**Background**
Club pilots who come from model helicopters want a multirotor that looks like one, so that they can tell nose from tail at a distance. They also want it to fit in a car boot. We are a specialist maker selling through hobby dealers, who stock the spares and do the repairs. The product is a folding tricopter drone with a helicopter-style body.

Our workshop mills, turns, cuts sheet, routs boards and laminates, bends, welds and prints in several plastics. Suppliers cover moulding, casting, plating, painting, circuit boards and hobby electronics.

**Goals**
- Carry a 120 g camera up to 60 mm tall under the body, clear of the ground.
- Hover for 6.6 minutes (0.11 h) with the camera, on 180 W.
- Lift at least 1.5 times its weight with the camera, in level trim.
- Flying mass 1,040 g with battery, without camera.
- Fold and open by hand without tools, with no more than 10 N at a motor.
- An arm knocked backward gives way and can be reset by hand.
- Dealers can change a motor or servo without soldering, and stock few kinds of spares.

**Constraints**
- 100 a year. Works cost up to €700, without battery and transmitter.
- Takes off from a 1 m square board with its propellers inside the edges.
- Folded, with propellers off, it fits a case 270 mm wide, 760 mm long and 250 mm deep inside.
- Uses the packs that pilots own: three cells, 11.1 V, 2.2 Ah, 34 × 105 × 24 mm, 180 g, XT60 plug. The battery can be unplugged with all bodywork on.
- Lands on short grass at up to three times its weight, shared by both sides.
- A lost radio link stops the motors. A low battery warns the pilot but never cuts the motors in the air.
- Outdoor use in dry weather.

# The design

**What the air and the ground ask**

I add up about 1,180 g for the craft, so it flies at 1.30 kg with the camera, or 12.8 N. That is over the mass target, and I size everything for the higher figure. A landing at three times the weight is 38 N, or 19 N a side.

Ideal hover power falls as propeller diameter grows. A 250 mm propeller would need a fifth more than a 300 mm one, and the flight time has nothing to spare. With 300 mm propellers and front motors 545 mm apart, the craft sweeps 845 × 783 mm, inside the board.

Each rotor gives 9.5 N at 14 A. The 700 rpm/V motors hold 0.12 N m continuously and 0.19 N m at full thrust. The battery in the nose puts the balance point about 100 mm behind the front motors, so each front motor carries 5.1 N. That takes 0.19 × 5.1 / 9.5 = 0.10 N m.

**Three propellers of one hand**

Opposed front propellers would cancel most of the torque, but dealers would stock two kinds. I use one. The rotors then twist the craft with 0.02 N m for each newton of lift, 0.26 N m in all. The tail rotor, 383 mm behind the balance point, must push sideways with 0.67 N. It carries 2.7 N, so it leans about 14° in a hover. A tilt of ±35° leaves room to steer both ways.

**What folds and what stays**

Open, the motor discs span nearly 590 mm, so the front arms must fold. A folding tail would need a joint across the tilt drive and the motor leads. The fixed tail gives about 680 mm overall, which the case accepts, so only the front arms turn, 90° rearward.

The arms' inner ends swing through the space of the pod's shoulders. These are therefore cut out along the ends' path, with 0.8 mm to spare, and the pod stays on. Folded, the ends lie at least 58 mm from the centreline, and the pod is 37 mm to a side.

**A pivot that lets go**

A locking pin would hold an arm well, but a knock would then bend the tube. Instead each 14 × 1 mm aluminium tube passes through a 20 mm sleeve between two plates 18 mm apart. Disc springs press two acetal washers with 210 N. At a friction coefficient of 0.2 and a mean radius of 7.2 mm, two faces give 0.6 N m. With the craft carried on its side, the arm's own weight makes 0.23 N m, so it stays where it is left.

A ball plunger in the tube's inner end presses on a ramp in a centre block and brings the hold to about 1.5 N m, with the ball's own friction counted. That is eight times the motor's peak torque, and 7.5 N by hand at the motor.

Full thrust bends the tube with 9.5 N × 199 mm at the pivot, where the bush's holes leave about 59 mm³. Without the sleeve's help that is 32 MPa, and perhaps three times that at a hole's edge. 6061-T6 yields at about 240 MPa.

**A frame without moulds**

A moulded frame would look right, but €7,000 of tooling spread over 100 craft takes a tenth of the cost. The frame is therefore flat sheet joined by printed blocks. Two 4 mm plates hold the arms. Two 3 mm side frames carry the tray and rise through slots in the main plate as long ribs, which also gives the helicopter look.

Carbon laminate would be stiffer. Our router cuts phenolic laminate, and bought-in carbon plates would push against the cost limit, so I take phenolic and accept softer arms.

The blocks, landing arches and the pod's shell are PA12, printed in powder. That process allows hollow legs, and a funnel inside the pod, with no tooling. M3 screws that end in these prints run in brass inserts, and the servo's two small screws are self-tapping. The two skids are bent 5 × 0.8 mm aluminium tube. Their rear ends are turned up only after they have passed through the arches' eyes. Folding the arms moves the balance point about 40 mm aft, almost to the rear eyes, and the craft could tip back. A printed foot bonded under each skid, about 50 mm behind the eyes, keeps it level.

**Tilting the tail from inside the body**

A servo beside the tail motor is the simple way, but it would hang exposed where a tail-low landing strikes. I put it under the main plate, in line with the boom. A hollow shaft, 10.5 × 1 mm, runs through the boom in a 10 × 15 × 4 mm shielded bearing at each end. The motor leads pass through it and only twist.

Bolting the servo straight to the shaft would force the two into line. A ball link between equal 14 mm arms takes up the error and keeps the ratio at 1:1.

The thrust line crosses the tilt axis, so the servo mainly holds weight: 0.12 kg at no more than 44 mm, at 35°, is 0.03 N m. It gives 0.15 N m continuously and 0.4 N m stalled. Gyroscopic torque in fast pitching comes on top and must be tested. At stall the shaft twists 0.4°.

The boom is 18 × 0.8 mm tube. Full thrust gives about 15 MPa at its peg hole, and perhaps three times that at the hole's edge. It is strong enough alone. The two carbon braces take part of a tail strike off the printed saddle and complete the outline.

**Power, warnings and wires**

Three 20 A controllers and a 70 A fuse feed the motors. At full throttle on a full pack these would draw 51 A together. That is 17 A each, above their 14 A rating, so the flight board, which reads the pack's voltage, caps the throttle to let no motor pass 14 A; the 9.5 N remains. The controllers have no low-voltage cut-off. From 3.5 V a cell the flight board sounds a buzzer and warns the transmitter. The battery socket faces aft into the side frames' large windows, within reach with the pod on.

Phase leads have bullet connectors at the controllers and in the arms' mouths. The folding leads leave each tube behind its pivot in a loose loop.

**Building and repairing it**

The boom with its shaft goes under the main plate first, then the servo and the power board. Side frames, tray with landing gear, and braces follow. The arms and centre block stand in the main plate while the top plate is screwed down. Motors, propellers, battery and pod come last.

The servo comes out downward after two screws and the link. All three motors use the same cross mount.

**Check against the brief**

- Camera: met for height, with the deck's underside 72 mm above the ground. The deck has windows for a strap, and one of 20 × 300 mm comes in the box.
- Hover time and power: to be tested. The pack holds 24.4 Wh, and 0.11 h at 180 W uses 81 % of it. The 180 W is an estimate.
- Lift: 9.5 / 5.1 = 1.9 times the weight in level trim by calculation, to be confirmed when the balance point is measured. The nose-heavy battery position costs part of the 2.2 that the three rotors give together.
- Mass: missed, by about 140 g. I see no cheap way to save that much, so I ask the buyer: will 1,180 g do, plus what stiffer arms add?
- Folding: to be tested. I calculate 7.5 N, but much of it is friction. The pod stays on.
- Knocks: to be tested. An arm struck backward leaves its notch, and its inner end swings through the cut-out in the pod's shoulder. A whole shoulder would meet it after about 5 mm, and the pod would be pushed off or damaged. The cut-outs cost some looks and leave the pod's roof and flanks less stiff, so these must be watched for flutter. An arm struck forward runs against its stop.
- Service: met. We supply spare motors with connectors fitted, and with long leads for the tail. Motors and servo unplug, and one propeller fits everywhere. At a front motor the bonded cable bush in the disc must come out first, since its 4.8 mm bore does not pass a 3.2 mm connector beside a 1.8 mm lead. The controllers' supply leads are soldered.
- Cost: not costed, so €700 isn't shown to be kept. Bought parts, material and shop hours must be priced before release. Sheet, tube and printed pieces without moulds, phenolic plates, the single propeller and bought electronics help to keep the cost down.
- Take-off board: met, 845 × 783 mm.
- Case: met, about 240 × 680 × 218 mm with propellers off. Plain nuts would need fresh thread lock each time they go back on, and a pilot who skips it could lose a propeller in flight. So thin M4 lock nuts with a nylon ring hold the propellers, the same as at the arms' pivots, and the motors are ordered with M4 studs. The nuts take a 7 mm spanner and must be renewed once they turn by hand; spanner and spare nuts come in the box. The nuts are 5 mm high and the studs stand out 5.5 mm, so it must be checked that the ring grips full thread.
- Battery: met. It fits the tray and unplugs with the pod on. Changing it means pulling the pod off.
- Landing: the skids hold. A side's 19 N at the heel's tip, 94 mm behind the eye, makes 185 MPa, and the tube yields at about 240 MPa. The printed arches are to be tested.
- Link loss and low battery: provided for, to be tested. The pilot must heed the warning, since nothing protects the pack.
- Recognition at a distance, and outdoor use: to be tested.

The main weak spot is vibration. The front rotors hover at about 62 to 66 turns a second, and I estimate that the arms ring at 53 and 62 Hz. The propellers must be kept balanced. Arms that resonate in hover could still bring the craft down, so a safe hover is missed until tubes and plates are stiffened and both frequencies lie clear above hover speed. The sizes have to be worked out and tested, and will cost mass and money. The model below doesn't have them yet, and it is not released before the arms are settled, the propeller nuts' grip is checked and the cost is worked out.

design.py (build123d, millimetres) builds the pieces and their assembly, and ends with product, the parts list, where each made piece names the folder of its shop programs. Its other words: bodies: what moves as one, the first standing still; joins: how the copies of a body hold; joints: a tree, each at 0 in the pose drawn; holds_by: the pair that keeps a setting, or hand, or load; stops: copies that meet at the end of a range; followers: pushed along until they touch; cables: drawn only; order: each copy with the way it comes from, and how far; show: about six seconds of the product at work; comes_out: pulls right out; yearly: how many are made in a year; spec: the ratings, loads, sizes and flows of such a product; drives: what moves each axis; tools: tool points with their payload; balances: it walks, flies, swims or balances. Part 1 of 3:

FILE: design.py
"""Folding tricopter with a helicopter-style body. x runs along the arms, y toward the tail; left and right are as seen from the nose."""

import functools
from math import atan2, copysign, cos, degrees, hypot, radians, sin, tan

from build123d import *


M3_CLEAR, M3_SINK, M3_INSERT, INSERT_DEPTH, M25_CLEAR, M4_CLEAR = 3.4, 6.72, 4, 6, 2.9, 4.3
CUTTER_R = 1.6  # inside corners of the routed plates

# Arms and their folding pivots
ARM_Z, ARM_D, ARM_WALL = 162.5, 14, 1  # wall
ARM_BORE = ARM_D - 2 * ARM_WALL
PIVOT_X, PIVOT_Y, SWEEP, FOLD = 75, 24, 7, 90
ARM_REACH, ARM_ROOT = 199, 57  # from the pivot to the motor, and to the tube's inner end
LEAD_HOLE_D, LEAD_HOLE_AT = 6, -18  # the phase leads leave the tube behind the pivot
SLEEVE_D, SLEEVE_H, SLEEVE_PLAY, WASHER_T, WASHER_BORE = 20, 16, 0.1, 1, 6.2
BUSH_D, BUSH_PLAY, BUSH_BORE, BUSH_LEAD = 6, 0.04, 4.2, 0.4  # pins the tube in its sleeve, and its ends run in both plates
RECESS_D, RECESS_DEPTH, TRUNNION_L = 6.05, 2.5, 2.2
# Three DIN 2093 disc springs in series, 0.6 mm high when free: two thirds of a turn past snug they give 210 N, and 0.6 N m of friction against 0.23 from the arm's weight
SPRING_D, SPRING_BORE, SPRING_T, SPRING_FITTED, SPRING_COUNT = 8, 4.2, 0.4, 0.45, 3
STOP_X, STOP_OFFSET, FRONT_X, FRONT_OFFSET = 16, 12, 6.5, -9.7  # the four screws in the middle, and how far they lie behind the arm's axis
STOP_D, STOP_AT, STOP_PLAY = 9, 22, 0.2  # the folded tube meets a spacer this far from its pivot
END_D, END_L, END_SPIGOT, END_PLAY = 17.4, 6, 8, 0.25  # the plug in the tube's inner end
# A ball plunger of 8 to 18 N in each plug holds the arm open: with the friction 1.5 N m, eight times a motor's torque
PLUNGER_D, PLUNGER_L, PLUNGER_COLLAR, BALL_D, BALL_STROKE, BALL_PRESSED = 8, 9, (8.5, 1.1), 6.5, 1.9, 0.35
PLUNGER_GRIP = 0.05  # its acetal body is sold oversize, to be pressed into an 8 H7 hole
BALL_AT = ARM_ROOT + END_L + PLUNGER_COLLAR[1] + BALL_STROKE - BALL_PRESSED - BALL_D / 2
FLANK_R, RAMP, CENTRE_H, CENTRE_BOSS, CENTRE_FLOOR = 64.75, 40, 12.5, 4.2, 1.2  # the block that the balls run on
CLAMP_W, CLAMP_L, CLAMP_H, CLAMP_GAP, CLAMP_SCREW = 9.5, 27, 9.5, 0.5, 10  # from 3/8 inch square bar

# Plates; phenolic laminate is the only one that the shop routs
PLATE_T, FRAME_T, FRAME_X = 4, 3, 26.5
PLATE_GAP = SLEEVE_H + 2 * WASHER_T
MAIN_TOP = ARM_Z - PLATE_GAP / 2
MAIN_Z, TOP_Z = MAIN_TOP - PLATE_T, ARM_Z + PLATE_GAP / 2
WING_TIP, WING_R, WING_NOTCH = (81, 26), 18, 16
TOP_BACK, TOP_HOLE, TOP_HOLE_D = (33, 74), (33, 50), 12
SPINE_HALF, SPINE_FROM, SPINE_END = 34.5, 78, 261
HUMP_FROM, HUMP_TO, SLOT_W = 90, 232, 3.2
SPINE_WINDOWS = [(72, 44, 26), (118, 44, 14), (148, 45, 16), (182, 44, 26), (207, 24, 12)]  # y, width, length: cable ways and lightening
WING_WINDOW = [(34, 27), (60, 24), (59, 46), (34, 66)]  # under the top plate
FRAME_BOTTOM = 81.5
FRAME_NOSE = [(HUMP_FROM, 183.5), (HUMP_FROM, MAIN_Z), (27, MAIN_Z), (-8, 112), (-8, 92), (-3, FRAME_BOTTOM)]  # under the canopy
FRAME_HEEL = [(137, FRAME_BOTTOM), (161.5, 84.5), (161.5, 91), (150, 95)]
FRAME_STRUT = [(176, 112.5), (205, 124.5)]
FRAME_TAIL = [(228, 129), (SPINE_END, 129), (SPINE_END, MAIN_Z), (HUMP_TO, MAIN_Z), (HUMP_TO, 154.5)]
FRAME_HUMP = (160, 174.7)
FRAME_WINDOWS = [
    [(66.5, 139), (74.5, 102.5), (115, 91), (127, 90.5), (200, 139)],
    [(6, 91.5), (53, 91), (43, 135), (26, 135), (3, 109)],
    [(233, 133.5), (255, 133.5), (255, 145), (233, 145)],
    [(128, 158), (156, 158), (142, 171)],
]

# Battery tray, front block and battery
TRAY_Z, TRAY_H, TRAY_WALL, TRAY_FROM, TRAY_TO = 81, 9, 1.4, -4, 117
TRAY_NOSE_Y, TRAY_NOSE_L, TRAY_NOSE_HALF, TRAY_SCREWS, TRAY_SCREW_Z = -44, 11, 14, (10, 110), 86
TRAY_RIB_X, TRAY_RIB_T = 13.2, 1.6
TRAY_WINDOWS = [(-28, 16), (-3, 16), (69, 34), (104, 14)]  # y and length
STRAP_Y, STRAP_W, STRAP_T = 28, 20, 1  # in the side frames' front windows, where fingers reach it
BATTERY, BATTERY_Y, BATTERY_PLAY = (34, 105, 24), 39, 1
PAD, PAD_X = (6, 96, 1), 11  # non-slip strips under the battery
LIP_H, BACK_STOP_H, KERB_H, KERB_YS, KERB_L = 5, 9, 4, (2, 76), 16  # what keeps the battery from sliding forward, aft and sideways
BATTERY_Z, BATTERY_BACK = TRAY_Z + TRAY_H + PAD[2], BATTERY_Y + BATTERY[1] / 2
BLOCK_H, BLOCK_W = 10, 10
SIDE_SCREW_Z = MAIN_Z - BLOCK_H / 2

# Landing gear
GEAR_Y, TRACK_HALF, SKID_D, SKID_WALL, EYE_R, EYE_L = 69, 93, 5, 0.8, 6, 14
EYE_FRONT, RAKE, RAKE_FROM, LEG_T, ARCH_T, ARCH_WALL = -82, 13, 12, 13, 9, 1.3
ARCH_OUTER, ARCH_INNER = (66, 98, 45), (54, 88.5, 40)  # x at the knee, x at the foot, knee radius
DECK_HALF, DECK_FLARE, DECK_T, ARCH_SCREW = 42, 24, 2, (17, -22)
DECK_WINDOW, CAMERA_Y = (24, 38, -26), 52  # width, length and y of the window for a camera's strap
SKID_FROM, SKID_TO, SKID_R = -45, 225, 32
SKID_NOSE, SKID_HEEL = (52, 9), (19, 10)  # angle and straight length of the turned-up ends
FOOT_Y, FOOT_L, FOOT_PLAY = 200, 12, 0.1  # a foot on each skid keeps the folded craft from tipping back

# Canopy rows: y, half width, bottom, top, height of the widest line, fullness above and below it
CANOPY = [(-139.5, 1.5, 82.5, 85.5, 84, 2, 2), (-138, 7, 80, 90, 84, 2, 2), (-134, 12, 77, 96, 84, 2, 2), (-127, 16, 75.5, 103.5, 84.5, 2, 2.1),
          (-115, 21, 73.5, 117, 86, 2, 2.3), (-100, 25.5, 72.5, 129.5, 89, 1.9, 2.5), (-70, 32, 71, 146.5, 96, 1.8, 2.8), (-40, 35, 70.5, 156.5, 100, 2.1, 3.2),
          (-10, 36.5, 71.5, 162, 104, 2.7, 3.7), (20, 37, 73, 166, 108, 3.4, 3.9), (56, 37, 75, 168, 112, 3.6, 3.9)]
CANOPY_WALL, PANE_T, LEDGE_W = 1.2, 1, 2.5
CANOPY_RIM = [(-12, 60), (-11.5, 76), (-3, 92), (4, 101), (22, 112), (48, 143), (51, MAIN_Z - 0.4), (11, MAIN_Z - 0.4), (11, MAIN_TOP + 0.4), (18, MAIN_TOP + 0.4), (18, 180)]
SHOULDER_PLAY = 0.8  # between the canopy's cut-out shoulders and the arms' inner ends, which swing through them
WINDSCREEN = [(-145, 99), (-126, 100), (-109, 104), (-84, 112), (-69, 120), (-44, 138), (-26, 153), (-15, 158.7), (-9, 162.2), (-5, 168)]
SEAM_W, SEAM_DEPTH, SEAM_Y, BEAD_DROP, BEAD_TO = 0.6, 0.3, -69, 2, -100  # panel seams: down the middle, across, along the chine, and under the windscreen
CHINE = [(-138, 82), (-122, 84.5), (-104, 88), (-76, 94), (-31, 99), (9, 105), (24, 108)]
BELLY_SLIT = (-69, 75.2, 24, 1.6)  # y, z, length, height
POST_X, POST_Z, POST_AF, POST_L, POST_NECK, POST_BULB = 8.5, 85.5, 6, 6, 3.2, 3.5  # canopy posts
GUIDE_PLAY, GUIDE_WALL, GUIDE_L, GUIDE_FLARE = 0.4, 1, 17.5, (7.5, 5)  # the funnel that centres the canopy on the tray's nose
GROMMET_D, GROMMET_NECK, GROMMET_L, BULKHEAD_T = 8, 5.6, 4.5, 1.5
GROMMET_Y = TRAY_NOSE_Y - POST_L - GROMMET_L / 2

# Motors, mounts and propellers
MOUNT_T, DISC_D, DISC_EDGE, DISC_SLOT, DISC_HOLE = 3, 42, 1, (20, 12), (15.7, 2.2)
CROSS_PITCH, CROSS_R, CROSS_WAIST, CROSS_SCOOP, CROSS_BORE = 23.4, 3.3, 12.5, 22, 6.5
CROSS_HALF = CROSS_PITCH / 2 + CROSS_R
MOTOR_HOLES = [(16 / 2, 45), (19 / 2, 135), (16 / 2, 225), (19 / 2, 315)]  # the 16 x 19 M3 pattern of 22-size outrunners
BELL_D, BELL_BORE, BELL_FROM, BELL_TO, MOTOR_H, BASE_D, BASE_H = 27.5, 22.6, 4.3, 20.5, 26.5, 26, 4
SEAT_D, SEAT_FLATS, SEAT_H, STUD_D, STUD_PITCH, STUD_OUT = 8, 6.8, 5.2, 4, 0.7, 5.5  # propeller seat and M4 stud
HUB_D, HUB_H, HUB_BORE, HUB_PLAY = 15, 8, 4.2, 0.04
# Blade stations: radius, leading edge, trailing edge, blade angle, thickness
BLADE = [(5, 5, -5, 20, 4.6), (12, 6.5, -5.5, 24, 4), (22, 10.5, -6.5, 25, 3.2), (35, 16, -8, 24, 2.5), (50, 20, -9, 21, 2), (70, 22, -9.5, 16, 1.7),
         (90, 21.5, -9.5, 12.5, 1.4), (110, 18.5, -8, 10.5, 1.2), (128, 14, -6, 9, 1), (141, 9, -4, 8, 0.8), (150, 3.5, -1, 7.5, 0.6)]
CAMBER, TRAILING_LAND = 0.035, 0.3
PROP_ANGLES = {"left": 43, "right": 88, "tail": 65.5}

# Tail
BOOM_Z, BOOM_D, BOOM_WALL, BOOM_FROM, BOOM_TO, TAIL_Y = 139, 18, 0.8, 214.5, 461.5, 483
TILT, TILT_RANGE = -2.5, 35
SADDLE_YS, SADDLE_W, SADDLE_SCREW, CAP_H, CAP_SEAT, PEG_D = (220, 253), 10, 13, 12, 5, 3  # boom clamps
COLLAR_Y, COLLAR_D, COLLAR_FLATS, COLLAR_W, COLLAR_LUG, COLLAR_SLIT = 451, 23, 21.4, 9, 4.8, 1
BRACE_D, BRACE_EYE_D, BRACE_EYE_T, BRACE_SOCKET = 3, 7, 5, (5, 15)
BRACE_FRONT, BRACE_REAR = Vector(FRAME_X - BRACE_EYE_T / 2, 154, 88.5), Vector(COLLAR_LUG + BRACE_EYE_T / 2, COLLAR_Y, 125)
BRACE = BRACE_REAR - BRACE_FRONT
BRACE_YAW, BRACE_PITCH = degrees(atan2(-BRACE.X, hypot(BRACE.Y, BRACE.Z))), degrees(atan2(BRACE.Z, BRACE.Y))
BRACE_L = round(BRACE.length - 2 * BRACE_SOCKET[0]) - 1
# The tilt drive lies in line with the boom: servo, horn, ball link, lever, and a hollow shaft in a 6700 bearing at each end of the boom
BEARING_BORE, BEARING_D, BEARING_W, INNER_RING_D = 10, 15, 4, 11.4
HOUSING_L, HOUSING_D, HOUSING_FLANGE, HOUSING_BORE, HOUSING_SEAT = 13, 16.2, 5, 13.8, 15.03
HOUSING_YS = (BOOM_FROM - HOUSING_FLANGE, BOOM_TO + HOUSING_FLANGE)
SHIM_D, SHIM_BORE, SHIM_L = 11.2, 10.05, 1.5
SERVO, SERVO_AXIS, SERVO_Y, SERVO_LUG, SERVO_HOLES = (26, 26, 13), 6.5, 183, (-9, 2), 31
SPLINE_D, SPLINE_ROOT, SPLINE_TEETH, SPLINE_L, SPLINE_PLAY = 5.9, 5.4, 25, 3.7, 0.02  # the 25T servo spline
HORN_HUB, HORN_L, HORN_T = 9, 6, 3
LEVER_R, LEVER_ANGLE, LEVER_T, LEVER_HUB, LEVER_TIP = 14, 40, 6, 7.5, 3.2  # horn and lever stand this far to either side of the bottom
LINK_BALL, LINK_EYE, LINK_T, LINK_REACH = 4.8, 7.5, 3.2, 6.5
LEVER_Y = HOUSING_YS[0] - SHIM_L - LEVER_T
SHAFT_D, SHAFT_BORE, JOURNAL_D, JOURNAL_L, SHAFT_FROM = 10.5, 8.5, 9.98, 16, LEVER_Y - 2
KEY_TOP, KEY_HOLE, KEY_FLOAT = 10, 3.1, 1.4  # an M3 x 6 grub screw in lever and cradle passes through the shaft's wall; the rear hole is a slot
LUG_HALF, LUG_L, CRADLE_TOP = 7, 9, KEY_TOP
EAR_HALF, EAR_FROM, EAR_TO, PINCH_Z, PINCH_SLIT = 4.5, -5, -10, -7.4, 0.8  # the cradle's clamp
SHAFT_TO = TAIL_Y - CROSS_HALF + LUG_L
SHAFT_L = SHAFT_TO - SHAFT_FROM
KEY_YS = (LEVER_Y + LEVER_T / 2, SHAFT_TO - LUG_L / 2)
MOUNT_FROM, MOUNT_W = SERVO_Y + sum(SERVO_LUG), 6.5
WEB_T, WEB_SLOT, WEB_HOLE_D = 3, (17, 14.5), 8.5  # the web that braces the servo's mount against the link, its slot for the lever, and its holes for the dampers' nuts
FAIRLEAD, FAIRLEAD_D = (17.5, 2), 7  # the eye beside the servo that keeps the tail's leads off the link

# Electrics
BOARD, BOARD_T, BOARD_HOLES, BOARD_HOLE_D, BOARD_R = 44, 1.6, 36, 3.2, 3
POWER_Y, POWER_DROP, FLIGHT_Y, FLIGHT_LIFT, STUD_L = 72, 10, 182, 7, 6
ESC, ESC_X, ESC_Y, TAIL_ESC_Y, TAPE_T = (22, 36, 7), 12.5, 118, 124, 1
RECEIVER, RECEIVER_Y = (16, 24, 5), 232
XT60, XT60_PITCH, XT60_PINS, XT60_HOLE_D, XT60_PLUG_L = (15.5, 16.4, 8.1), 7.2, -5.6, 2.7, 14
ESC_PADS, ESC_PAD_Y, ESC_HOLE_D = [(-12, -7.5), (12, 7.5), (2.4, -2.4)], 18, 1.75  # plus and minus of the left, right and tail speed controller, on the power board
BULLET_D, BULLET_L = 3.2, 16  # a mated pair of 2 mm bullet connectors in its sleeve
FEED_PAD, FEED_PITCH = (-19, 0), 4.2  # the 5 V lead to the flight board
FLIGHT_SOCKETS = {"power": 9.5, "motors": 0, "servo": -9.5, "receiver": -5}

ON_FLOOR = (Align.CENTER, Align.CENTER, Align.MIN)
HANGING = (Align.CENTER, Align.CENTER, Align.MAX)
SIDES = (-1, 1)


def behind_arm(x, offset):
    """The y of a point at x that lies offset behind the axis of the open arm."""
    return PIVOT_Y + (PIVOT_X - x) * tan(radians(SWEEP)) + offset / cos(radians(SWEEP))


STOP_Y, FRONT_Y = behind_arm(STOP_X, STOP_OFFSET), behind_arm(FRONT_X, FRONT_OFFSET)
SPACER_X, SPACER_Y, _ = (Pos(PIVOT_X, PIVOT_Y) * Rot(Z=FOLD - SWEEP) * Pos(STOP_AT, (ARM_D + STOP_D) / 2)).position
CENTRE_PEGS = [(0, FRONT_Y), (0, STOP_Y)]


def both(x, y):
    return [(side * x, y) for side in SIDES]


def polar(radius, angle):
    return radius * cos(radians(angle)), radius * sin(radians(angle))


def square(pitch, y=0):
    return [(a * pitch / 2, y + b * pitch / 2) for a in SIDES for b in SIDES]


def across(y):
    """The plane across the craft at y, with x to the right and z up; it faces the nose."""
    return Plane.XZ.offset(-y)


def ring(outer, bore, length):
    with BuildPart() as part:
        with BuildSketch():
            Circle(outer / 2)
            Circle(bore / 2, mode=Mode.SUBTRACT)
        extrude(amount=length)
    return part.part


def block(size, radius):
    with BuildPart() as part:
        Box(*size, align=ON_FLOOR)
        fillet(part.edges().filter_by(Axis.Y), radius)
    return part.part


# ---------------------------------------------------------------- plates

def wing_outline(back):
    """Both wings with their round tips, and the points that close them at the back."""
    x, y = WING_TIP
    rear_angle = 90 - degrees(atan2(back[0][1] - y - WING_R, x - back[0][0]))
    front, rear = Vector(x, y) + polar(WING_R, -90 - SWEEP + 1), Vector(x, y) + polar(WING_R, rear_angle + 4)
    with BuildSketch() as sketch:
        with BuildLine():
            Line((0, WING_NOTCH), front)
            ThreePointArc(front, (x + WING_R, y), rear)
            Polyline(rear, *back, (0, back[-1][1]), (0, WING_NOTCH))
        make_face()
        mirror(about=Plane.YZ)
        with Locations(*both(PIVOT_X, PIVOT_Y)):
            Circle(M4_CLEAR / 2, mode=Mode.SUBTRACT)
        with Locations(*both(STOP_X, STOP_Y), *both(FRONT_X, FRONT_Y)):
            Circle(M3_CLEAR / 2, mode=Mode.SUBTRACT)
    return sketch.sketch


RECESSES = both(PIVOT_X, PIVOT_Y) + both(SPACER_X, SPACER_Y)


def make_top_plate():
    """Drawn upside down, with its recesses on top."""
    outline = wing_outline([TOP_BACK])
    with BuildPart() as part:
        extrude(outline, PLATE_T, dir=(0, 0, 1))
        with Locations(*both(*TOP_HOLE)):
            Hole(TOP_HOLE_D / 2)
        with Locations((0, 0, PLATE_T)), Locations(*RECESSES):
            Hole(RECESS_D / 2, RECESS_DEPTH)
    return part.part


def make_main_plate():
    outline = wing_outline([(SPINE_HALF, SPINE_FROM), (SPINE_HALF, SPINE_END)])
    with BuildPart() as part:
        extrude(outline, PLATE_T, dir=(0, 0, 1))
        with BuildSketch():
            with Locations(*both(FRAME_X + FRAME_T / 2, (HUMP_FROM + HUMP_TO) / 2)):
                SlotOverall(HUMP_TO - HUMP_FROM + 2 * SLOT_W + 1, SLOT_W, rotation=90)
            for y, width, length in SPINE_WINDOWS:
                with Locations((0, y)):
                    RectangleRounded(width, length, 4)
        extrude(amount=PLATE_T, mode=Mode.SUBTRACT)
        with BuildSketch() as windows:
            Polygon(*WING_WINDOW, align=None)
            fillet(windows.vertices(), 4)
            mirror(about=Plane.YZ)
        extrude(amount=PLATE_T, dir=(0, 0, 1), mode=Mode.SUBTRACT)
        with Locations(*square(BOARD_HOLES, POWER_Y), *square(BOARD_HOLES, FLIGHT_Y), *(p for y in SADDLE_YS for p in both(SADDLE_SCREW, y)), *CENTRE_PEGS):
            Hole(M3_CLEAR / 2)
        with Locations((0, 0, PLATE_T)), Locations(*RECESSES):
            Hole(RECESS_D / 2, RECESS_DEPTH)
    return part.part


SIDE_SCREWS = [*((y, TRAY_SCREW_Z) for y in TRAY_SCREWS), (STOP_Y, SIDE_SCREW_Z), (SADDLE_YS[0], SIDE_SCREW_Z)]


def make_side_frame():
    """Drawn flat: x is the craft's y, and y its z."""
    with BuildPart() as part:
        with BuildSketch() as sketch:
            with BuildLine():
                Polyline(*FRAME_NOSE, *FRAME_HEEL)
                ThreePointArc(FRAME_HEEL[-1], *FRAME_STRUT)
                Polyline(FRAME_STRUT[-1], *FRAME_TAIL)
                ThreePointArc(FRAME_TAIL[-1], FRAME_HUMP, FRAME_NOSE[0])
            make_face()
            for corners, radius in (((FRAME_NOSE[1], FRAME_TAIL[3], FRAME_HEEL[3]), CUTTER_R), ((*FRAME_NOSE[3:], *FRAME_HEEL[1:3]), 3)):
                fillet([sketch.vertices().sort_by_distance(corner)[0] for corner in corners], radius)
        extrude(amount=FRAME_T, dir=(0, 0, 1))
        with BuildSketch() as windows:
            for corners in FRAME_WINDOWS:
                Polygon(*corners, align=None)
            fillet(windows.vertices(), 2)
        extrude(amount=FRAME_T, dir=(0, 0, 1), mode=Mode.SUBTRACT)
        with Locations(*SIDE_SCREWS, (BRACE_FRONT.Y, BRACE_FRONT.Z)):
            Hole(M3_CLEAR / 2)
    return part.part


# ---------------------------------------------------------------- printed blocks

def side_insert_holes(places):
    """Holes for heat-set inserts in both flanks, at each (y, z)."""
    with BuildPart() as part:
        with Locations(*((side * FRAME_X, y, z) for side in SIDES for y, z in places)):
            Cylinder(M3_INSERT / 2, 2 * INSERT_DEPTH, rotation=(0, 90, 0))
    return part.part


def make_front_block():
    """Hangs under the main plate, whose underside is z = 0."""
    flanks = side_insert_holes([(STOP_Y, -BLOCK_H / 2)])
    with BuildPart() as part:
        with Locations((0, STOP_Y)):
            Box(2 * FRAME_X, BLOCK_W, BLOCK_H, align=HANGING)
        with BuildSketch():
            with Locations((0, FRONT_Y)):
                SlotCenterToCenter(2 * FRONT_X, BLOCK_W - 1)
            with Locations((0, (FRONT_Y + STOP_Y) / 2)):
                Rectangle(BLOCK_W, STOP_Y - FRONT_Y)
        extrude(amount=-INSERT_DEPTH - 1)
        with BuildSketch(Plane.XY.offset(-TRAY_WALL)):
            with Locations((0, STOP_Y)):
                RectangleRounded(2 * STOP_X - 8, BLOCK_W - 3, 1.5)
            with Locations((0, (FRONT_Y + STOP_Y) / 2 - 2)):
                RectangleRounded(BLOCK_W - 3.5, STOP_Y - FRONT_Y - 6, 1.5)
        extrude(amount=-BLOCK_H, mode=Mode.SUBTRACT)
        with Locations(*both(STOP_X, STOP_Y), *both(FRONT_X, FRONT_Y)):
            Hole(M3_INSERT / 2)
        add(flanks, mode=Mode.SUBTRACT)
    return part.part


def make_centre_block():
    """Stands on the main plate, z = 0. Each flank has an arm's open stop, and the notch on whose ramp its ball presses."""
    touch = Vector(-BALL_AT, 0) - polar(BALL_D / 2, RAMP)
    mouth, bottom = touch + polar(1.5, RAMP - 90), touch + polar(2.8, RAMP + 90)
    with BuildSketch() as swept:
        Circle(FLANK_R)
        with Locations((0, END_D / 2)):
            Rectangle(3 * FLANK_R, FLANK_R, align=(Align.CENTER, Align.MIN), mode=Mode.SUBTRACT)
        Polygon(mouth, (mouth.X, BALL_D), (bottom.X, BALL_D / 2), bottom, align=None)
    with BuildSketch() as flanks:
        with Locations(Pos(PIVOT_X, PIVOT_Y) * Rot(Z=-SWEEP)):
            add(swept.sketch)
        mirror(about=Plane.YZ)
    with BuildPart() as part:
        with BuildSketch():
            with Locations((0, FRONT_Y)):
                SlotCenterToCenter(2 * FRONT_X, 2 * CENTRE_BOSS)
                Rectangle(4 * FRONT_X, STOP_Y - FRONT_Y, align=(Align.CENTER, Align.MIN))
            with Locations((0, STOP_Y)):
                RectangleRounded(2 * (STOP_X + CENTRE_BOSS), 2 * CENTRE_BOSS, 1)
            add(flanks.sketch, mode=Mode.SUBTRACT)
        extrude(amount=CENTRE_H, dir=(0, 0, 1))
        with Locations(*both(FRONT_X, FRONT_Y), *both(STOP_X, STOP_Y)):
            Cylinder(M3_CLEAR / 2 + 1.3, PLATE_GAP, align=ON_FLOOR)
        with BuildSketch(Plane.XY.offset(CENTRE_FLOOR)):
            with Locations((0, (FRONT_Y + STOP_Y) / 2 + 3)):
                RectangleRounded(2 * FRONT_X + 1, STOP_Y - FRONT_Y - 1, 2)
            with Locations((0, STOP_Y + 0.4)):
                RectangleRounded(2 * STOP_X - 7, CENTRE_BOSS + 0.6, 1.5)
            with Locations((0, FRONT_Y + 2)):
                RectangleRounded(FRONT_X, 2 * CENTRE_BOSS + 1, 1.5)
        extrude(amount=PLATE_GAP, mode=Mode.SUBTRACT)
        with Locations(*CENTRE_PEGS):
            Cone(PEG_D / 2 - 0.4, PEG_D / 2 + 0.1, TRUNNION_L, align=HANGING)
        with Locations(*both(FRONT_X, FRONT_Y), *both(STOP_X, STOP_Y)):
            Hole(M3_CLEAR / 2)
    return part.part


ARCH_SCREWS = [(x, GEAR_Y + side * y) for side in SIDES for x, y in both(*ARCH_SCREW)]


def make_battery_tray():
    """Its underside, z = 0, stands on the landing arches."""
    flanks = side_insert_holes([(y, TRAY_SCREW_Z - TRAY_Z) for y in TRAY_SCREWS])
    edge = [(TRAY_NOSE_HALF, TRAY_NOSE_Y), (TRAY_NOSE_HALF, TRAY_NOSE_Y + TRAY_NOSE_L), (FRAME_X, TRAY_FROM), (FRAME_X, TRAY_TO)]
    half, front, back = BATTERY[0] / 2, BATTERY_BACK - BATTERY[1] - BATTERY_PLAY, BATTERY_BACK + BATTERY_PLAY
    with BuildPart() as part:
        with BuildSketch() as plan:
            Polygon(*edge, *((-x, y) for x, y in reversed(edge)), align=None)
        extrude(amount=TRAY_H)
        with BuildSketch():
            add(plan.sketch)
            offset(amount=-TRAY_WALL, kind=Kind.INTERSECTION)
            for y in TRAY_SCREWS:
                with Locations(*both(FRAME_X, y)):
                    Rectangle(2 * INSERT_DEPTH + 3, 8, mode=Mode.SUBTRACT)
            with Locations(*both(POST_X + 1.5, TRAY_NOSE_Y)):
                Rectangle(11, 2 * INSERT_DEPTH + 3, mode=Mode.SUBTRACT)
            with Locations(*both(TRAY_RIB_X, TRAY_NOSE_Y)):
                Rectangle(TRAY_RIB_T, TRAY_SCREWS[0] - TRAY_NOSE_Y, align=(Align.CENTER, Align.MIN), mode=Mode.SUBTRACT)
            with Locations((0, TRAY_SCREWS[0]), *((0, y) for _, y in ARCH_SCREWS[::2])):
                Rectangle(2 * FRAME_X, TRAY_RIB_T, mode=Mode.SUBTRACT)
            for x, y in ARCH_SCREWS:
                with Locations((x + copysign(3, x), y)):
                    Rectangle(16, 8, mode=Mode.SUBTRACT)
        extrude(amount=TRAY_H - TRAY_WALL, mode=Mode.SUBTRACT)
        with BuildSketch():
            with Locations(*both((BATTERY[0] + STRAP_T) / 2, STRAP_Y)):
                Rectangle(STRAP_T + 1.4, STRAP_W + 2)
            for y, length in TRAY_WINDOWS:
                with Locations((0, y)):
                    RectangleRounded(2 * PAD_X - PAD[0] - 1, length, 4)
        extrude(amount=TRAY_H, mode=Mode.SUBTRACT)
        for x in (-half + 1, half - 1 - PAD[0]):
            with BuildSketch(Plane.YZ.offset(x)), Locations((0, TRAY_H)):
                Polygon((front - LIP_H - TRAY_WALL, 0), (front, 0), (front, LIP_H), (front - TRAY_WALL, LIP_H), align=None)
                Polygon((back, 0), (back + BACK_STOP_H / 2 + TRAY_WALL, 0), (back + TRAY_WALL, BACK_STOP_H), (back, BACK_STOP_H), align=None)
            extrude(amount=PAD[0])
        with Locations(*((x, y, TRAY_H) for kerb in KERB_YS for x, y in both(half + (BATTERY_PLAY + TRAY_WALL) / 2, kerb))):
            Box(TRAY_WALL, KERB_L, KERB_H, align=ON_FLOOR)
        with Locations(*ARCH_SCREWS):
            Cylinder(M3_INSERT / 2, INSERT_DEPTH + 1, align=ON_FLOOR, mode=Mode.SUBTRACT)
        with Locations(across(TRAY_NOSE_Y)), Locations(*both(POST_X, POST_Z - TRAY_Z)):
            Hole(M3_INSERT / 2, INSERT_DEPTH)
        add(flanks, mode=Mode.SUBTRACT)
    return part.part


SERVO_SCREWS = [SERVO_AXIS - SERVO[0] / 2 + side * SERVO_HOLES / 2 for side in SIDES]


def make_boom_saddle():
    """Upper half of both boom clamps, and the servo's mount; z = 0 is the boom's axis."""
    top, first, last = MAIN_Z - BOOM_Z, *SADDLE_YS
    flanks = side_insert_holes([(first, SIDE_SCREW_Z - BOOM_Z)])
    with BuildPart() as part:
        with BuildSketch(Plane.XY.offset(top)):
            with Locations((0, first)):
                Rectangle(2 * FRAME_X, SADDLE_W)
            with Locations((0, last)):
                Rectangle(2 * SADDLE_SCREW + 7, SADDLE_W)
            with Locations(*both(FRAME_X - 1.75, (MOUNT_FROM + first) / 2)):
                Rectangle(2.5, first - MOUNT_FROM)
            with Locations(*both(SADDLE_SCREW, (first + last) / 2)):
                Rectangle(2, last - first)
        extrude(amount=CLAMP_GAP / 2 - top)
        with BuildSketch(across(MOUNT_FROM)):
            with Locations((0, top)):
                Rectangle(2 * FRAME_X - 1, top - SERVO[2] / 2, align=(Align.CENTER, Align.MAX))
            with Locations((0.5 - FRAME_X, top)):
                Rectangle(FRAME_X + SERVO_SCREWS[1] + 3, top + SERVO[2] / 2, align=(Align.MIN, Align.MAX))
            with Locations((0, top)):
                Rectangle(FRAME_X - 0.5, top - FAIRLEAD[1] + FAIRLEAD_D / 2 + 1.5, align=(Align.MIN, Align.MAX))
            with Locations(FAIRLEAD):
                Circle(FAIRLEAD_D / 2, mode=Mode.SUBTRACT)
            with Locations((SERVO_AXIS - SERVO[0] / 2, -1)):
                Rectangle(SERVO[0] + 0.4, SERVO[2] + 2.4, mode=Mode.SUBTRACT)
        extrude(amount=-MOUNT_W)
        with BuildSketch(Plane.XY.offset(top)):
            with Locations((0, first - SADDLE_W / 2)):
                Rectangle(2 * FRAME_X - 1, first - SADDLE_W / 2 - MOUNT_FROM, align=(Align.CENTER, Align.MAX))
                Rectangle(*WEB_SLOT, align=(Align.CENTER, Align.MAX), mode=Mode.SUBTRACT)
            with Locations(*both(BOARD_HOLES / 2, FLIGHT_Y + BOARD_HOLES / 2)):
                Circle(WEB_HOLE_D / 2, mode=Mode.SUBTRACT)
        extrude(amount=-WEB_T)
        with BuildSketch(across(BOOM_FROM)):
            Circle(BOOM_D / 2)
        extrude(amount=BOOM_FROM - SPINE_END, mode=Mode.SUBTRACT)
        with Locations((0, last, top - 0.5)):
            Cylinder(PEG_D / 2 - 0.1, top - BOOM_D / 2 + 1, align=HANGING)  # the peg that keeps the boom from sliding
        with Locations(*(p for y in SADDLE_YS for p in both(SADDLE_SCREW, y))):
            Hole(M3_CLEAR / 2)
        with Locations(across(MOUNT_FROM)), Locations(*((x, 0) for x in SERVO_SCREWS)):
            Hole(1.7 / 2, MOUNT_W)
        add(flanks, mode=Mode.SUBTRACT)
    return part.part


def make_boom_cap():
    with BuildPart() as part:
        with BuildSketch(Plane.XZ):
            Circle(CAP_H)
            Rectangle(2 * SADDLE_SCREW + 7, 2 * CAP_SEAT)
            Circle(BOOM_D / 2, mode=Mode.SUBTRACT)
            with Locations((0, -CLAMP_GAP / 2)):
                Rectangle(4 * CAP_H, 2 * CAP_H, align=(Align.CENTER, Align.MIN), mode=Mode.SUBTRACT)
            with Locations(*both(SADDLE_SCREW, -CAP_SEAT)):
                Rectangle(6.6, CAP_H, align=(Align.CENTER, Align.MAX), mode=Mode.SUBTRACT)
        extrude(amount=SADDLE_W / 2, both=True)
        with Locations(*both(SADDLE_SCREW, 0)):
            Hole(M3_CLEAR / 2)
    return part.part


def make_boom_collar():
    drop = BOOM_Z - BRACE_REAR.Z
    with BuildPart() as part:
        with BuildSketch(Plane.XZ):
            Circle(COLLAR_D / 2)
            Rectangle(COLLAR_FLATS, COLLAR_D, mode=Mode.INTERSECT)
            Rectangle(2 * COLLAR_LUG, drop + BRACE_EYE_D / 2, align=(Align.CENTER, Align.MAX))
            Circle(BOOM_D / 2, mode=Mode.SUBTRACT)
            Rectangle(COLLAR_SLIT, 2 * drop, align=(Align.CENTER, Align.MAX), mode=Mode.SUBTRACT)
        extrude(amount=COLLAR_W / 2, both=True)
        fillet(part.edges().filter_by(Axis.X).group_by(Axis.Z)[0], 3)
        with Locations(across(-COLLAR_W / 2), across(COLLAR_W / 2).reverse()):
            CounterSinkHole(BOOM_D / 2, BOOM_D / 2 + 0.4, 1, 90)
        with Locations(Plane.YZ), Locations((0, -drop)):
            Hole(M3_CLEAR / 2)
    return part.part


def make_brace_end():
    """The eye's axis is x; the socket leans toward the boom."""
    socket = Plane(origin=(0, 0, 0), z_dir=(*polar(1, 90 + BRACE_YAW), 0))
    with BuildPart() as part:
        Cylinder(BRACE_EYE_D / 2, BRACE_EYE_T, rotation=(0, 90, 0))
        with BuildSketch(socket):
            Circle(BRACE_EYE_T / 2 - 0.15)
        extrude(amount=BRACE_SOCKET[1])
        with BuildSketch(socket.offset(BRACE_SOCKET[0])):
            Circle((BRACE_D + 0.2) / 2)
        extrude(amount=BRACE_SOCKET[1], mode=Mode.SUBTRACT)
        with Locations(Plane.YZ):
            Hole(M3_CLEAR / 2)
    return part.part


def make_brace_rod():
    with BuildPart() as part:
        Cylinder(BRACE_D / 2, BRACE_L)
    return part.part


# ---------------------------------------------------------------- landing gear

EYES = both(TRACK_HALF, EYE_FRONT + EYE_L / 2)


def arch_profile(wall, foot):
    """The arch from the front, less a wall all round, down to the height foot."""
    corners = []
    for (knee, toe, radius), top, inward in ((ARCH_OUTER, TRAY_Z, -1), (ARCH_INNER, TRAY_Z - ARCH_T, 1)):
        lean = (toe - knee) / (top - EYE_R)
        shift, level = inward * wall * hypot(1, lean), top + inward * wall
        corners.append([(knee + shift + lean * (top - level), level), (knee + shift + lean * (top - foot), foot), radius + inward * wall])
    (outer_knee, outer_toe, outer_r), (inner_knee, inner_toe, inner_r) = corners
    half = [inner_knee, inner_toe, outer_toe, outer_knee]
    with BuildSketch(Plane.XZ) as sketch:
        Polygon((0, inner_knee[1]), *half, (0, outer_knee[1]), align=None)
        for knee, radius in ((outer_knee, outer_r), (inner_knee, inner_r)):
            fillet(sketch.vertices().sort_by_distance(knee)[0], radius)
        mirror(about=Plane.YZ)
    return sketch.sketch


def leg_front(z):
    return EYE_FRONT + (z - RAKE_FROM) * tan(radians(RAKE))


def arch_leg(wall, foot):
    profile, top = arch_profile(wall, foot), TRAY_Z + 1
    front, back = wall / cos(radians(RAKE)), LEG_T - wall / cos(radians(RAKE))
    with BuildPart() as part:
        extrude(profile, -EYE_FRONT, dir=(0, -1, 0))
        with BuildSketch(Plane.YZ):
            Polygon((EYE_FRONT + front, 0), (EYE_FRONT + back, 0), (EYE_FRONT + back, RAKE_FROM), (leg_front(top) + back, top), (leg_front(top) + front, top), (EYE_FRONT + front, RAKE_FROM), align=None)
        extrude(amount=2 * TRACK_HALF, both=True, mode=Mode.INTERSECT)
    return part.part


def make_landing_arch():
    """The front arch with its half of the deck, which meets the other half at y = 0. The legs are hollow."""
    leg, hollow, profile = arch_leg(0, EYE_R), arch_leg(ARCH_WALL, 20), arch_profile(0, EYE_R)
    root = leg_front(TRAY_Z - 3 * ARCH_T) + LEG_T - 1.5
    with BuildPart() as part:
        extrude(profile, -EYE_FRONT, dir=(0, -1, 0))
        with BuildSketch():
            with BuildLine():
                Polyline((DECK_HALF + DECK_FLARE, root + 1), (DECK_HALF + DECK_FLARE, root - 1), (0, root - 1), (0, 0), (DECK_HALF, 0), (DECK_HALF, root + 1 + DECK_FLARE))
                RadiusArc((DECK_HALF, root + 1 + DECK_FLARE), (DECK_HALF + DECK_FLARE, root + 1), -DECK_FLARE)
            make_face()
            mirror(about=Plane.YZ)
        extrude(amount=TRAY_Z + 1, dir=(0, 0, 1), mode=Mode.INTERSECT)
        add(leg)
        add(hollow, mode=Mode.SUBTRACT)
        pocket_from = leg_front(TRAY_Z) + LEG_T + 0.5
        with BuildSketch(Plane.XY.offset(TRAY_Z - DECK_T)):
            with Locations((0, (pocket_from - ARCH_WALL) / 2)):
                RectangleRounded(2 * (DECK_HALF - 2.5), -pocket_from - ARCH_WALL, 4)
            with Locations(*both(ARCH_SCREW[0] + 5.5, 0)):
                Rectangle(ARCH_WALL, -2 * EYE_FRONT, mode=Mode.SUBTRACT)
        extrude(amount=-2 * ARCH_T, mode=Mode.SUBTRACT)
        with Locations(across(pocket_from + 1).reverse()), Locations(*((x, ARCH_T / 2 - TRAY_Z + 0.4) for x in (-30, 0, 30))):
            Hole(4.5 / 2, 7)  # lets the powder out of the legs
        with Locations(*both(*ARCH_SCREW)):
            Hole(M3_CLEAR / 2)
        with BuildSketch(), Locations((0, DECK_WINDOW[2])):
            RectangleRounded(*DECK_WINDOW[:2], 5)
        extrude(amount=TRAY_Z, mode=Mode.SUBTRACT)
        with BuildSketch(across(EYE_FRONT)):
            with Locations(*both(TRACK_HALF, EYE_R)):
                Circle(EYE_R)
        extrude(amount=-EYE_L)
        with Locations(Plane.XZ), Locations(*both(TRACK_HALF, EYE_R)):
            Hole((SKID_D + 0.3) / 2)
        with Locations(*EYES):
            Cylinder(M3_INSERT / 2, EYE_R, align=ON_FLOOR, mode=Mode.SUBTRACT)  # an insert for the grub screw
    return part.part


def skid_route(heel_angle):
    """A skid's axis, along y at z = 0; the heel is turned up by heel_angle."""
    with BuildLine(Plane.YZ) as path:
        nose = JernArc((SKID_FROM, 0), (-1, 0), SKID_R, -SKID_NOSE[0])
        PolarLine(nose @ 1, SKID_NOSE[1], 180 - SKID_NOSE[0])
        if heel_angle:
            Line((SKID_FROM, 0), (SKID_TO, 0))
            heel = JernArc((SKID_TO, 0), (1, 0), SKID_R, heel_angle)
            PolarLine(heel @ 1, SKID_HEEL[1], heel_angle)
        else:
            Line((SKID_FROM, 0), (SKID_TO + radians(SKID_HEEL[0]) * SKID_R + SKID_HEEL[1], 0))
    return Wire(path.edges())


def skid(heel_angle):
    route = skid_route(heel_angle)
    with BuildPart() as part:
        with BuildSketch(Plane(route @ 0, z_dir=route % 0)):
            Circle(SKID_D / 2)
            Circle(SKID_D / 2 - SKID_WALL, mode=Mode.SUBTRACT)
        sweep(path=route)
    return part.part


def make_skid():
    """The heel is turned up after the skid has passed through both eyes."""
    return skid(SKID_HEEL[0])


def make_skid_foot():
    """Open on top, so that it goes on from below; the skid's axis is y."""
    with BuildPart() as part:
        with BuildSketch(Plane.XZ):
            Circle(EYE_R)
            Circle((SKID_D + FOOT_PLAY) / 2, mode=Mode.SUBTRACT)
            Rectangle(SKID_D + FOOT_PLAY, 2 * EYE_R, align=(Align.CENTER, Align.MIN), mode=Mode.SUBTRACT)
        extrude(amount=FOOT_L / 2, both=True)
    return part.part


def make_skid_plug():
    with BuildPart() as part:
        Cylinder(SKID_D / 2, 0.6, align=ON_FLOOR)
        fillet(part.edges().sort_by(Axis.Z)[-1], 0.4)
        Cylinder(SKID_D / 2 - SKID_WALL - 0.03, 4, align=HANGING)
    return part.part


# ---------------------------------------------------------------- canopy

def even_rows(rows, count=26):
    """Rows at even steps, on curves that pass through the given ones and never overshoot them."""
    steps = [hypot(b[0] - a[0], b[1] - a[1], b[3] - a[3]) ** 0.7 for a, b in zip(rows, rows[1:])]
    rates = [[(v - u) / h for u, v in zip(a, b)] for a, b, h in zip(rows, rows[1:], steps)]
    slopes = [rates[0], *([2 * p * q / (p + q) if p * q > 0 else 0 for p, q in zip(a, b)] for a, b in zip(rates, rates[1:])), rates[-1]]
    out = []
    for i in range(count):
        s, k = i * sum(steps) / (count - 1), 0
        while k < len(steps) - 1 and s > steps[k]:
            s, k = s - steps[k], k + 1
        t, h = s / steps[k], steps[k]
        out.append([(1 + 2 * t) * (1 - t) ** 2 * a + t * (1 - t) ** 2 * h * p + t * t * (3 - 2 * t) * b + t * t * (t - 1) * h * q for a, b, p, q in zip(rows[k], rows[k + 1], slopes[k], slopes[k + 1])])
    return out


def pod_section(y, half, bottom, top, mid, above, below):
    """Two superellipse halves that meet on the widest line."""
    edges = []
    for high, power in ((top - mid, above), (bottom - mid, below)):
        rays = [polar(1, 15 * k) for k in range(13)]
        points = [Vector(half * c, 0, high * s) / (abs(c) ** power + abs(s) ** power) ** (1 / power) + (0, y, mid) for c, s in rays]
        edges.append(Edge.make_spline(points, [Vector(0, 0, way * high * radians(15)) for way in (1, -1)], parameters=list(range(13)), scale=False))
    return Wire(edges)


@functools.cache
def pod(depth):
    """The canopy's solid body, depth under its skin."""
    rows, inner = even_rows(CANOPY), []
    for k, (y, half, bottom, top, *rest) in enumerate(rows):
        a, b = rows[max(k - 1, 0)], rows[min(k + 1, len(rows) - 1)]
        flare = [way * (b[i] - a[i]) / (b[0] - a[0]) for i, way in ((1, 1), (2, -1), (3, 1))]
        step = depth * flare[0] / hypot(1, flare[0])
        side, under, over = (f * step - depth * hypot(1, f) for f in flare)
        inner.append((y + step, half + side, bottom - under, top + over, *rest))
    return Solid.make_loft([pod_section(*row) for row in inner[bool(depth):]])


def windscreen_zone(margin):
    """All that lies above the windscreen's edge, moved out by margin."""
    edge = Edge.make_spline([Vector(0, y, z) for y, z in WINDSCREEN])
    points = [edge @ (k / 32) + (edge % (k / 32)).cross(Vector(1, 0, 0)) * margin for k in range(33)]
    with BuildPart() as part:
        with BuildSketch(Plane.YZ):
            with BuildLine():
                line = Spline(*((p.Y, p.Z) for p in points))
                Polyline(line @ 1, (points[-1].Y, 190), (points[0].Y, 190), line @ 0)
            make_face()
        extrude(amount=50, both=True)
    return part.part


def middle_seam():
    with BuildPart() as part:
        with Locations((0, CHINE[0][0], 0)):
            Box(SEAM_W, WINDSCREEN[-2][0] - CHINE[0][0], 190, align=(Align.CENTER, Align.MIN, Align.MIN))
        add(pod(SEAM_DEPTH), mode=Mode.SUBTRACT)
    return part.part


def flank_seams():
    """The cutters of the seam across, the chine, and the line that sets off the windscreen's bead."""
    with BuildPart() as across_seam:
        with Locations((0, SEAM_Y, 0)):
            Box(100, SEAM_W, 190, align=ON_FLOOR)
        add(windscreen_zone(0.5), mode=Mode.SUBTRACT)
    with BuildPart() as chine:
        with BuildSketch(Plane.YZ):
            with BuildLine():
                lower, upper = (Spline(*((y, z + side * SEAM_W / 2) for y, z in CHINE)) for side in SIDES)
                Line(lower @ 0, upper @ 0)
                Line(lower @ 1, upper @ 1)
            make_face()
        extrude(amount=50, both=True)
    with BuildPart() as bead:
        add(windscreen_zone(BEAD_DROP + SEAM_W / 2))
        add(windscreen_zone(BEAD_DROP - SEAM_W / 2), mode=Mode.SUBTRACT)
        split(bisect_by=across(BEAD_TO))
    return [cutter.part - pod(SEAM_DEPTH) for cutter in (across_seam, chine, bead)]


def nose_guide():
    """A funnel on the bulkhead: it is on the tray's nose before the posts reach the grommets."""
    with BuildPart() as part:
        for wall, mode in ((GUIDE_WALL, Mode.ADD), (0, Mode.SUBTRACT)):
            for y, flare in ((0, 0), (GUIDE_L, 0), (GUIDE_L + GUIDE_FLARE[0], GUIDE_FLARE[1])):
                room = GUIDE_PLAY + wall + flare
                with BuildSketch(across(GROMMET_Y + y)), Locations((0, TRAY_Z + TRAY_H / 2)):
                    Rectangle(2 * (TRAY_NOSE_HALF + room), TRAY_H + 2 * room)
            loft(ruled=True, mode=mode)
    return part.part


def arm_room():
    """What an arm's inner end sweeps about its pivot, with some play; the ball reaches farthest."""
    end, ball = (reach + SHOULDER_PLAY for reach in (ARM_ROOT + END_L + PLUNGER_COLLAR[1], BALL_AT + BALL_PRESSED + BALL_D / 2))
    floor, low = ARM_Z - END_D / 2 - SHOULDER_PLAY, ARM_Z - BALL_D / 2
    with BuildPart() as part:
        with BuildSketch(Plane.XZ):
            Polygon((0, floor), (end, floor), (end, low), (ball, low + 2), (ball, 190), (0, 190), align=None)
        revolve(axis=Axis.Z)
    return part.part


def make_canopy():
    seams, guide, room = [middle_seam(), *flank_seams()], nose_guide(), arm_room()
    ledge = (pod(PANE_T + 0.05) & (windscreen_zone(1.5) - windscreen_zone(-LEDGE_W))) - pod(2 * CANOPY_WALL - 0.2)
    opening = windscreen_zone(0)
    with BuildPart() as bulkhead:
        with BuildSketch(across(GROMMET_Y)):
            with Locations((0, POST_Z + 6)):
                Rectangle(80, 30, align=(Align.CENTER, Align.MAX))
            with Locations(*both(POST_X, POST_Z)):
                Circle(GROMMET_NECK / 2, mode=Mode.SUBTRACT)
        extrude(amount=BULKHEAD_T / 2, both=True)
        add(pod(PANE_T), mode=Mode.INTERSECT)
    with BuildPart() as part:
        add(pod(0))
        add(pod(CANOPY_WALL), mode=Mode.SUBTRACT)
        with BuildSketch(Plane.YZ):
            Polygon(*CANOPY_RIM, (70, 180), (70, 60), align=None)
            with Locations(BELLY_SLIT[:2]):
                SlotOverall(*BELLY_SLIT[2:])
        extrude(amount=50, both=True, mode=Mode.SUBTRACT)
        add(opening, mode=Mode.SUBTRACT)
        for seam in seams:
            add(seam, mode=Mode.SUBTRACT)
        add(ledge)
        add(bulkhead.part)
        add(guide)
        with Locations(*both(PIVOT_X, PIVOT_Y)):
            add(room, mode=Mode.SUBTRACT)
    return part.part


def make_windscreen():
    zone, seam = windscreen_zone(-0.3), middle_seam()
    with BuildPart() as part:
        add(pod(0))
        add(zone, mode=Mode.INTERSECT)
        add(pod(PANE_T), mode=Mode.SUBTRACT)
        add(seam, mode=Mode.SUBTRACT)
    return part.part


POST_NECK_END = POST_L + GROMMET_L
POST_PIN = [(0.6, POST_NECK_END + 4), (POST_BULB / 2, POST_NECK_END + 2), (POST_BULB / 2, POST_NECK_END + 1.5), (POST_NECK / 2, POST_NECK_END), (POST_NECK / 2, POST_L)]
POST_STUD = [(1.1, -4.5), (1.5, -4.1), (1.5, -1.5), (1.15, -1.5), (1.15, 0)]


def make_canopy_post():
    """Its M3 stud points to -z; the bulb pushes through a grommet."""
    with BuildPart() as part:
        with BuildSketch():
            RegularPolygon(POST_AF / 2, 6, major_radius=False)
        extrude(amount=POST_L)
        with BuildSketch(Plane.XZ):
            Polygon((0, POST_STUD[0][1]), *POST_STUD, *reversed(POST_PIN), (0, POST_PIN[0][1]), align=None)
        revolve(axis=Axis.Z)
    return part.part


# ---------------------------------------------------------------- arms

def make_arm_tube():
    """Along x, with the pivot at the origin."""
    with BuildPart() as part:
        with BuildSketch(Plane.YZ.offset(-ARM_ROOT)):
            Circle(ARM_D / 2)
            Circle(ARM_BORE / 2, mode=Mode.SUBTRACT)
        extrude(amount=ARM_ROOT + ARM_REACH + CLAMP_W / 2)
        Hole(BUSH_D / 2)
        with Locations((LEAD_HOLE_AT, ARM_D / 2)):
            Cylinder(LEAD_HOLE_D / 2, ARM_D, rotation=(90, 0, 0), mode=Mode.SUBTRACT)
    return part.part


def make_arm_end():
    """Plugs the tube's inner end, z = 0, and carries the ball plunger. It is round, and runs 0.3 mm clear of each plate."""
    with BuildPart() as part:
        Cylinder(END_D / 2, END_L, align=ON_FLOOR)
        Cylinder((ARM_BORE - END_PLAY) / 2, END_SPIGOT, align=HANGING)
        for rim, lead_in in ((-1, 1), (0, 0.5)):
            chamfer(part.edges().filter_by(GeomType.CIRCLE).sort_by(Axis.Z)[rim], lead_in)
        Hole(PLUNGER_D / 2)  # reamed
    return part.part


def make_plunger_body():
    """Its collar lies on z = 0."""
    with BuildPart() as part:
        Cylinder((PLUNGER_D + PLUNGER_GRIP) / 2, PLUNGER_L - PLUNGER_COLLAR[1], align=HANGING)
        chamfer(part.edges().sort_by(Axis.Z)[0], 0.5)
        Cylinder(PLUNGER_COLLAR[0] / 2, PLUNGER_COLLAR[1], align=ON_FLOOR)
        with Locations((0, 0, PLUNGER_COLLAR[1])):
            Hole(BALL_D / 2 + 0.03, BALL_D)
    return part.part


def make_plunger_ball():
    with BuildPart() as part:
        Sphere(BALL_D / 2)
    return part.part


def make_pivot_sleeve():
    with BuildPart() as part:
        Cylinder(SLEEVE_D / 2, SLEEVE_H)
        Hole(BUSH_D / 2)
        with Locations(Plane.YZ):
            Hole((ARM_D + SLEEVE_PLAY) / 2)
    return part.part

def make_pivot_bush():
    with BuildPart() as part:
        Cylinder((BUSH_D - BUSH_PLAY) / 2, PLATE_GAP + 2 * TRUNNION_L)
        chamfer(part.edges().filter_by(GeomType.CIRCLE), BUSH_LEAD)
        Hole(BUSH_BORE / 2)
    return part.part


def make_friction_washer():
    return ring(SLEEVE_D, WASHER_BORE, WASHER_T)


def make_disc_spring():
    """As fitted, with its outer rim on z = 0."""
    outer, inner = SPRING_D / 2, SPRING_BORE / 2
    with BuildPart() as part:
        with BuildSketch(Plane.XZ):
            Polygon((outer, 0), (outer, SPRING_T), (inner, SPRING_FITTED), (inner, SPRING_FITTED - SPRING_T), align=None)
        revolve(axis=Axis.Z)
    return part.part


def make_stop_spacer():
    """Its spigots stand in both plates. It is shorter than their gap, and so leaves the springs' load to the washers."""
    length = PLATE_GAP - STOP_PLAY
    with BuildPart() as part:
        with Locations((0, 0, length / 2)):
            Cylinder((BUSH_D - BUSH_PLAY) / 2, length + 2 * TRUNNION_L)
        chamfer(part.edges().filter_by(GeomType.CIRCLE), BUSH_LEAD)
        Cylinder(STOP_D / 2, length, align=ON_FLOOR)
    return part.part


def make_clamp_half():
    """The lower half: the tube lies along x, half the closing gap above z = 0."""
    with BuildPart() as part:
        Box(CLAMP_W, CLAMP_L, CLAMP_H, align=HANGING)
        with Locations(Plane.YZ), Locations((0, CLAMP_GAP / 2)):
            Hole(ARM_D / 2)
        with Locations((0, -CLAMP_SCREW), (0, CLAMP_SCREW)):
            Hole(3.2 / 2)
    return part.part


def make_motor_disc():
    with BuildPart() as part:
        Cylinder(DISC_D / 2, MOUNT_T, align=ON_FLOOR)
        fillet(part.edges().filter_by(GeomType.CIRCLE), DISC_EDGE)
        with Locations((0, -CLAMP_SCREW), (0, CLAMP_SCREW)):
            Hole(3 / 2)  # M3
        with Locations(*square(CROSS_PITCH)):
            Hole(M25_CLEAR / 2)
        with Locations(DISC_HOLE):
            Hole(LEAD_HOLE_D / 2)  # for the phase leads
        with BuildSketch():
            SlotOverall(*DISC_SLOT)  # lightening slot under the motor
        extrude(amount=MOUNT_T, mode=Mode.SUBTRACT)
    return part.part


def cross_outline(scoops):
    with BuildSketch() as sketch:
        RectangleRounded(2 * CROSS_HALF, 2 * CROSS_HALF, CROSS_R)
        with Locations(*(polar(CROSS_WAIST + CROSS_SCOOP, angle) for angle in scoops)):
            Circle(CROSS_SCOOP, mode=Mode.SUBTRACT)
    return sketch.sketch


def make_cross_mount():
    outline = cross_outline((0, 90, 180, 270))
    with BuildPart() as part:
        extrude(outline, MOUNT_T)
        Hole(CROSS_BORE / 2)
        with Locations(*square(CROSS_PITCH)):
            Hole(2.5 / 2)  # M2.5
        with Locations((0, -CLAMP_SCREW), (0, CLAMP_SCREW)):
            Hole(3.2 / 2)
        with Locations(Plane.XY.reverse()), Locations(*((x, -y) for x, y in (polar(*hole) for hole in MOTOR_HOLES))):
            CounterSinkHole(M3_CLEAR / 2, M3_SINK / 2, counter_sink_angle=90)
    return part.part


# ---------------------------------------------------------------- rotors

def camber_point(station, share):
    """The point (y, z) of the camber line that lies this share of the chord behind the leading edge."""
    _, lead, trail, angle, _ = station
    y = lead + (trail - lead) * share
    return y, y * tan(radians(angle)) + CAMBER * (lead - trail) * (4 * share * (1 - share) - 0.9)


def blade_section(station):
    radius, thickness = station[0], station[4]
    shares = (1, 0.8, 0.6, 0.4, 0.22, 0.1, 0.025)
    swell = lambda s: (TRAILING_LAND * s ** 0.25 + (thickness - TRAILING_LAND * 0.75) * 2.6 * s ** 0.5 * (1 - s)) / 2
    skin = lambda s, way: Vector(radius, *camber_point(station, s)) + (0, 0, way * swell(s))
    points = [*(skin(s, 1) for s in shares), skin(0, 0), *(skin(s, -1) for s in reversed(shares))]
    run = [-s ** 0.5 for s in shares] + [0] + [s ** 0.5 for s in reversed(shares)]
    return Wire([Edge.make_spline(points, parameters=run), Edge.make_line(points[-1], points[0])])


def seat_outline(play):
    with BuildSketch() as sketch:
        Circle((SEAT_D + play) / 2)
        Rectangle(2 * SEAT_D, SEAT_FLATS + play, mode=Mode.INTERSECT)
    return sketch.sketch


def make_propeller():
    """Bought moulded and balanced. It turns anticlockwise, centred and driven by its keyed 8 mm bore; the hub's middle is z = 0."""
    blade, seat = Solid.make_loft([blade_section(station) for station in BLADE]), seat_outline(HUB_PLAY)
    with BuildPart() as part:
        Cylinder(HUB_D / 2, HUB_H)
        with PolarLocations(0, 3):
            add(blade)
        extrude(seat.moved(Pos(Z=-HUB_H / 2)), SEAT_H + 0.5, mode=Mode.SUBTRACT)
        Hole(HUB_BORE / 2)
    return part.part


def make_motor_stator():
    with BuildPart() as part:
        with BuildSketch(Plane.XY.offset(BASE_H + 3)):
            Circle(BELL_BORE / 2 - 0.3)
            with PolarLocations(9.5, 12):
                Rectangle(5, 1.4, mode=Mode.SUBTRACT)
        extrude(amount=12)
        Cylinder(5, BELL_TO - 0.5, align=ON_FLOOR)
        with BuildSketch():
            Circle(BASE_D / 2)
        extrude(amount=1.2)
        with BuildSketch():
            for angle in (45, 135):
                Rectangle(2 * BASE_D, 6, rotation=angle)
            Circle(BASE_D / 2, mode=Mode.INTERSECT)
            Circle(BASE_D / 2 - 2.5)
        extrude(amount=BASE_H)
        with Locations(*(polar(*hole) for hole in MOTOR_HOLES)):
            Cylinder(3 / 2, BASE_H, align=ON_FLOOR, mode=Mode.SUBTRACT)
        Hole(3.25 / 2)
        Cylinder(3.2, 1.5, align=ON_FLOOR, mode=Mode.SUBTRACT)
    return part.part


def make_motor_rotor():
    """End cap, shaft with its circlip, propeller seat and stud."""
    seat = seat_outline(0)
    with BuildPart() as part:
        with BuildSketch(Plane.XZ):
            Polygon((0, 0.4), (2.8, 0.4), (2.8, 1.45), (3.175 / 2, 1.45), (3.175 / 2, BELL_TO - 0.45), (3.5, BELL_TO - 0.45), (3.5, MOTOR_H - 2), (HUB_D / 2 - 0.5, MOTOR_H - 2),
                    (BELL_BORE / 2, BELL_TO), (BELL_D / 2, BELL_TO), (BELL_D / 2, BELL_TO + 0.5), (HUB_D / 2 + 1, MOTOR_H), (0, MOTOR_H), align=None)
        revolve(axis=Axis.Z)
        with Locations((0, 0, MOTOR_H)):
            with PolarLocations(9.3, 3, 30):
                Cylinder(3.4, MOTOR_H - BELL_TO, align=HANGING, mode=Mode.SUBTRACT)
            Cylinder(STUD_D / 2, HUB_H + STUD_OUT, align=ON_FLOOR)
        extrude(seat.moved(Pos(Z=MOTOR_H)), SEAT_H)
    return part.part


def make_motor_bell():
    """The steel ring with its fourteen magnets."""
    with BuildPart() as part:
        with BuildSketch(Plane.XY.offset(BELL_FROM)):
            Circle(BELL_D / 2)
            Circle(BELL_BORE / 2, mode=Mode.SUBTRACT)
            with PolarLocations(BELL_BORE / 2, 14):
                Rectangle(2.8, 1.2, mode=Mode.SUBTRACT)
        extrude(amount=BELL_TO - BELL_FROM)
    return part.part


# ---------------------------------------------------------------- tail; round pieces lie along z, which points to the tail

def make_tail_boom():
    with BuildPart() as part:
        with BuildSketch():
            Circle(BOOM_D / 2)
            Circle(BOOM_D / 2 - BOOM_WALL, mode=Mode.SUBTRACT)
        extrude(amount=BOOM_TO - BOOM_FROM)
        with Locations(Plane.XZ.offset(BOOM_D / 2)), Locations((0, SADDLE_YS[1] - BOOM_FROM)):
            Hole(PEG_D / 2, BOOM_D / 2)
    return part.part
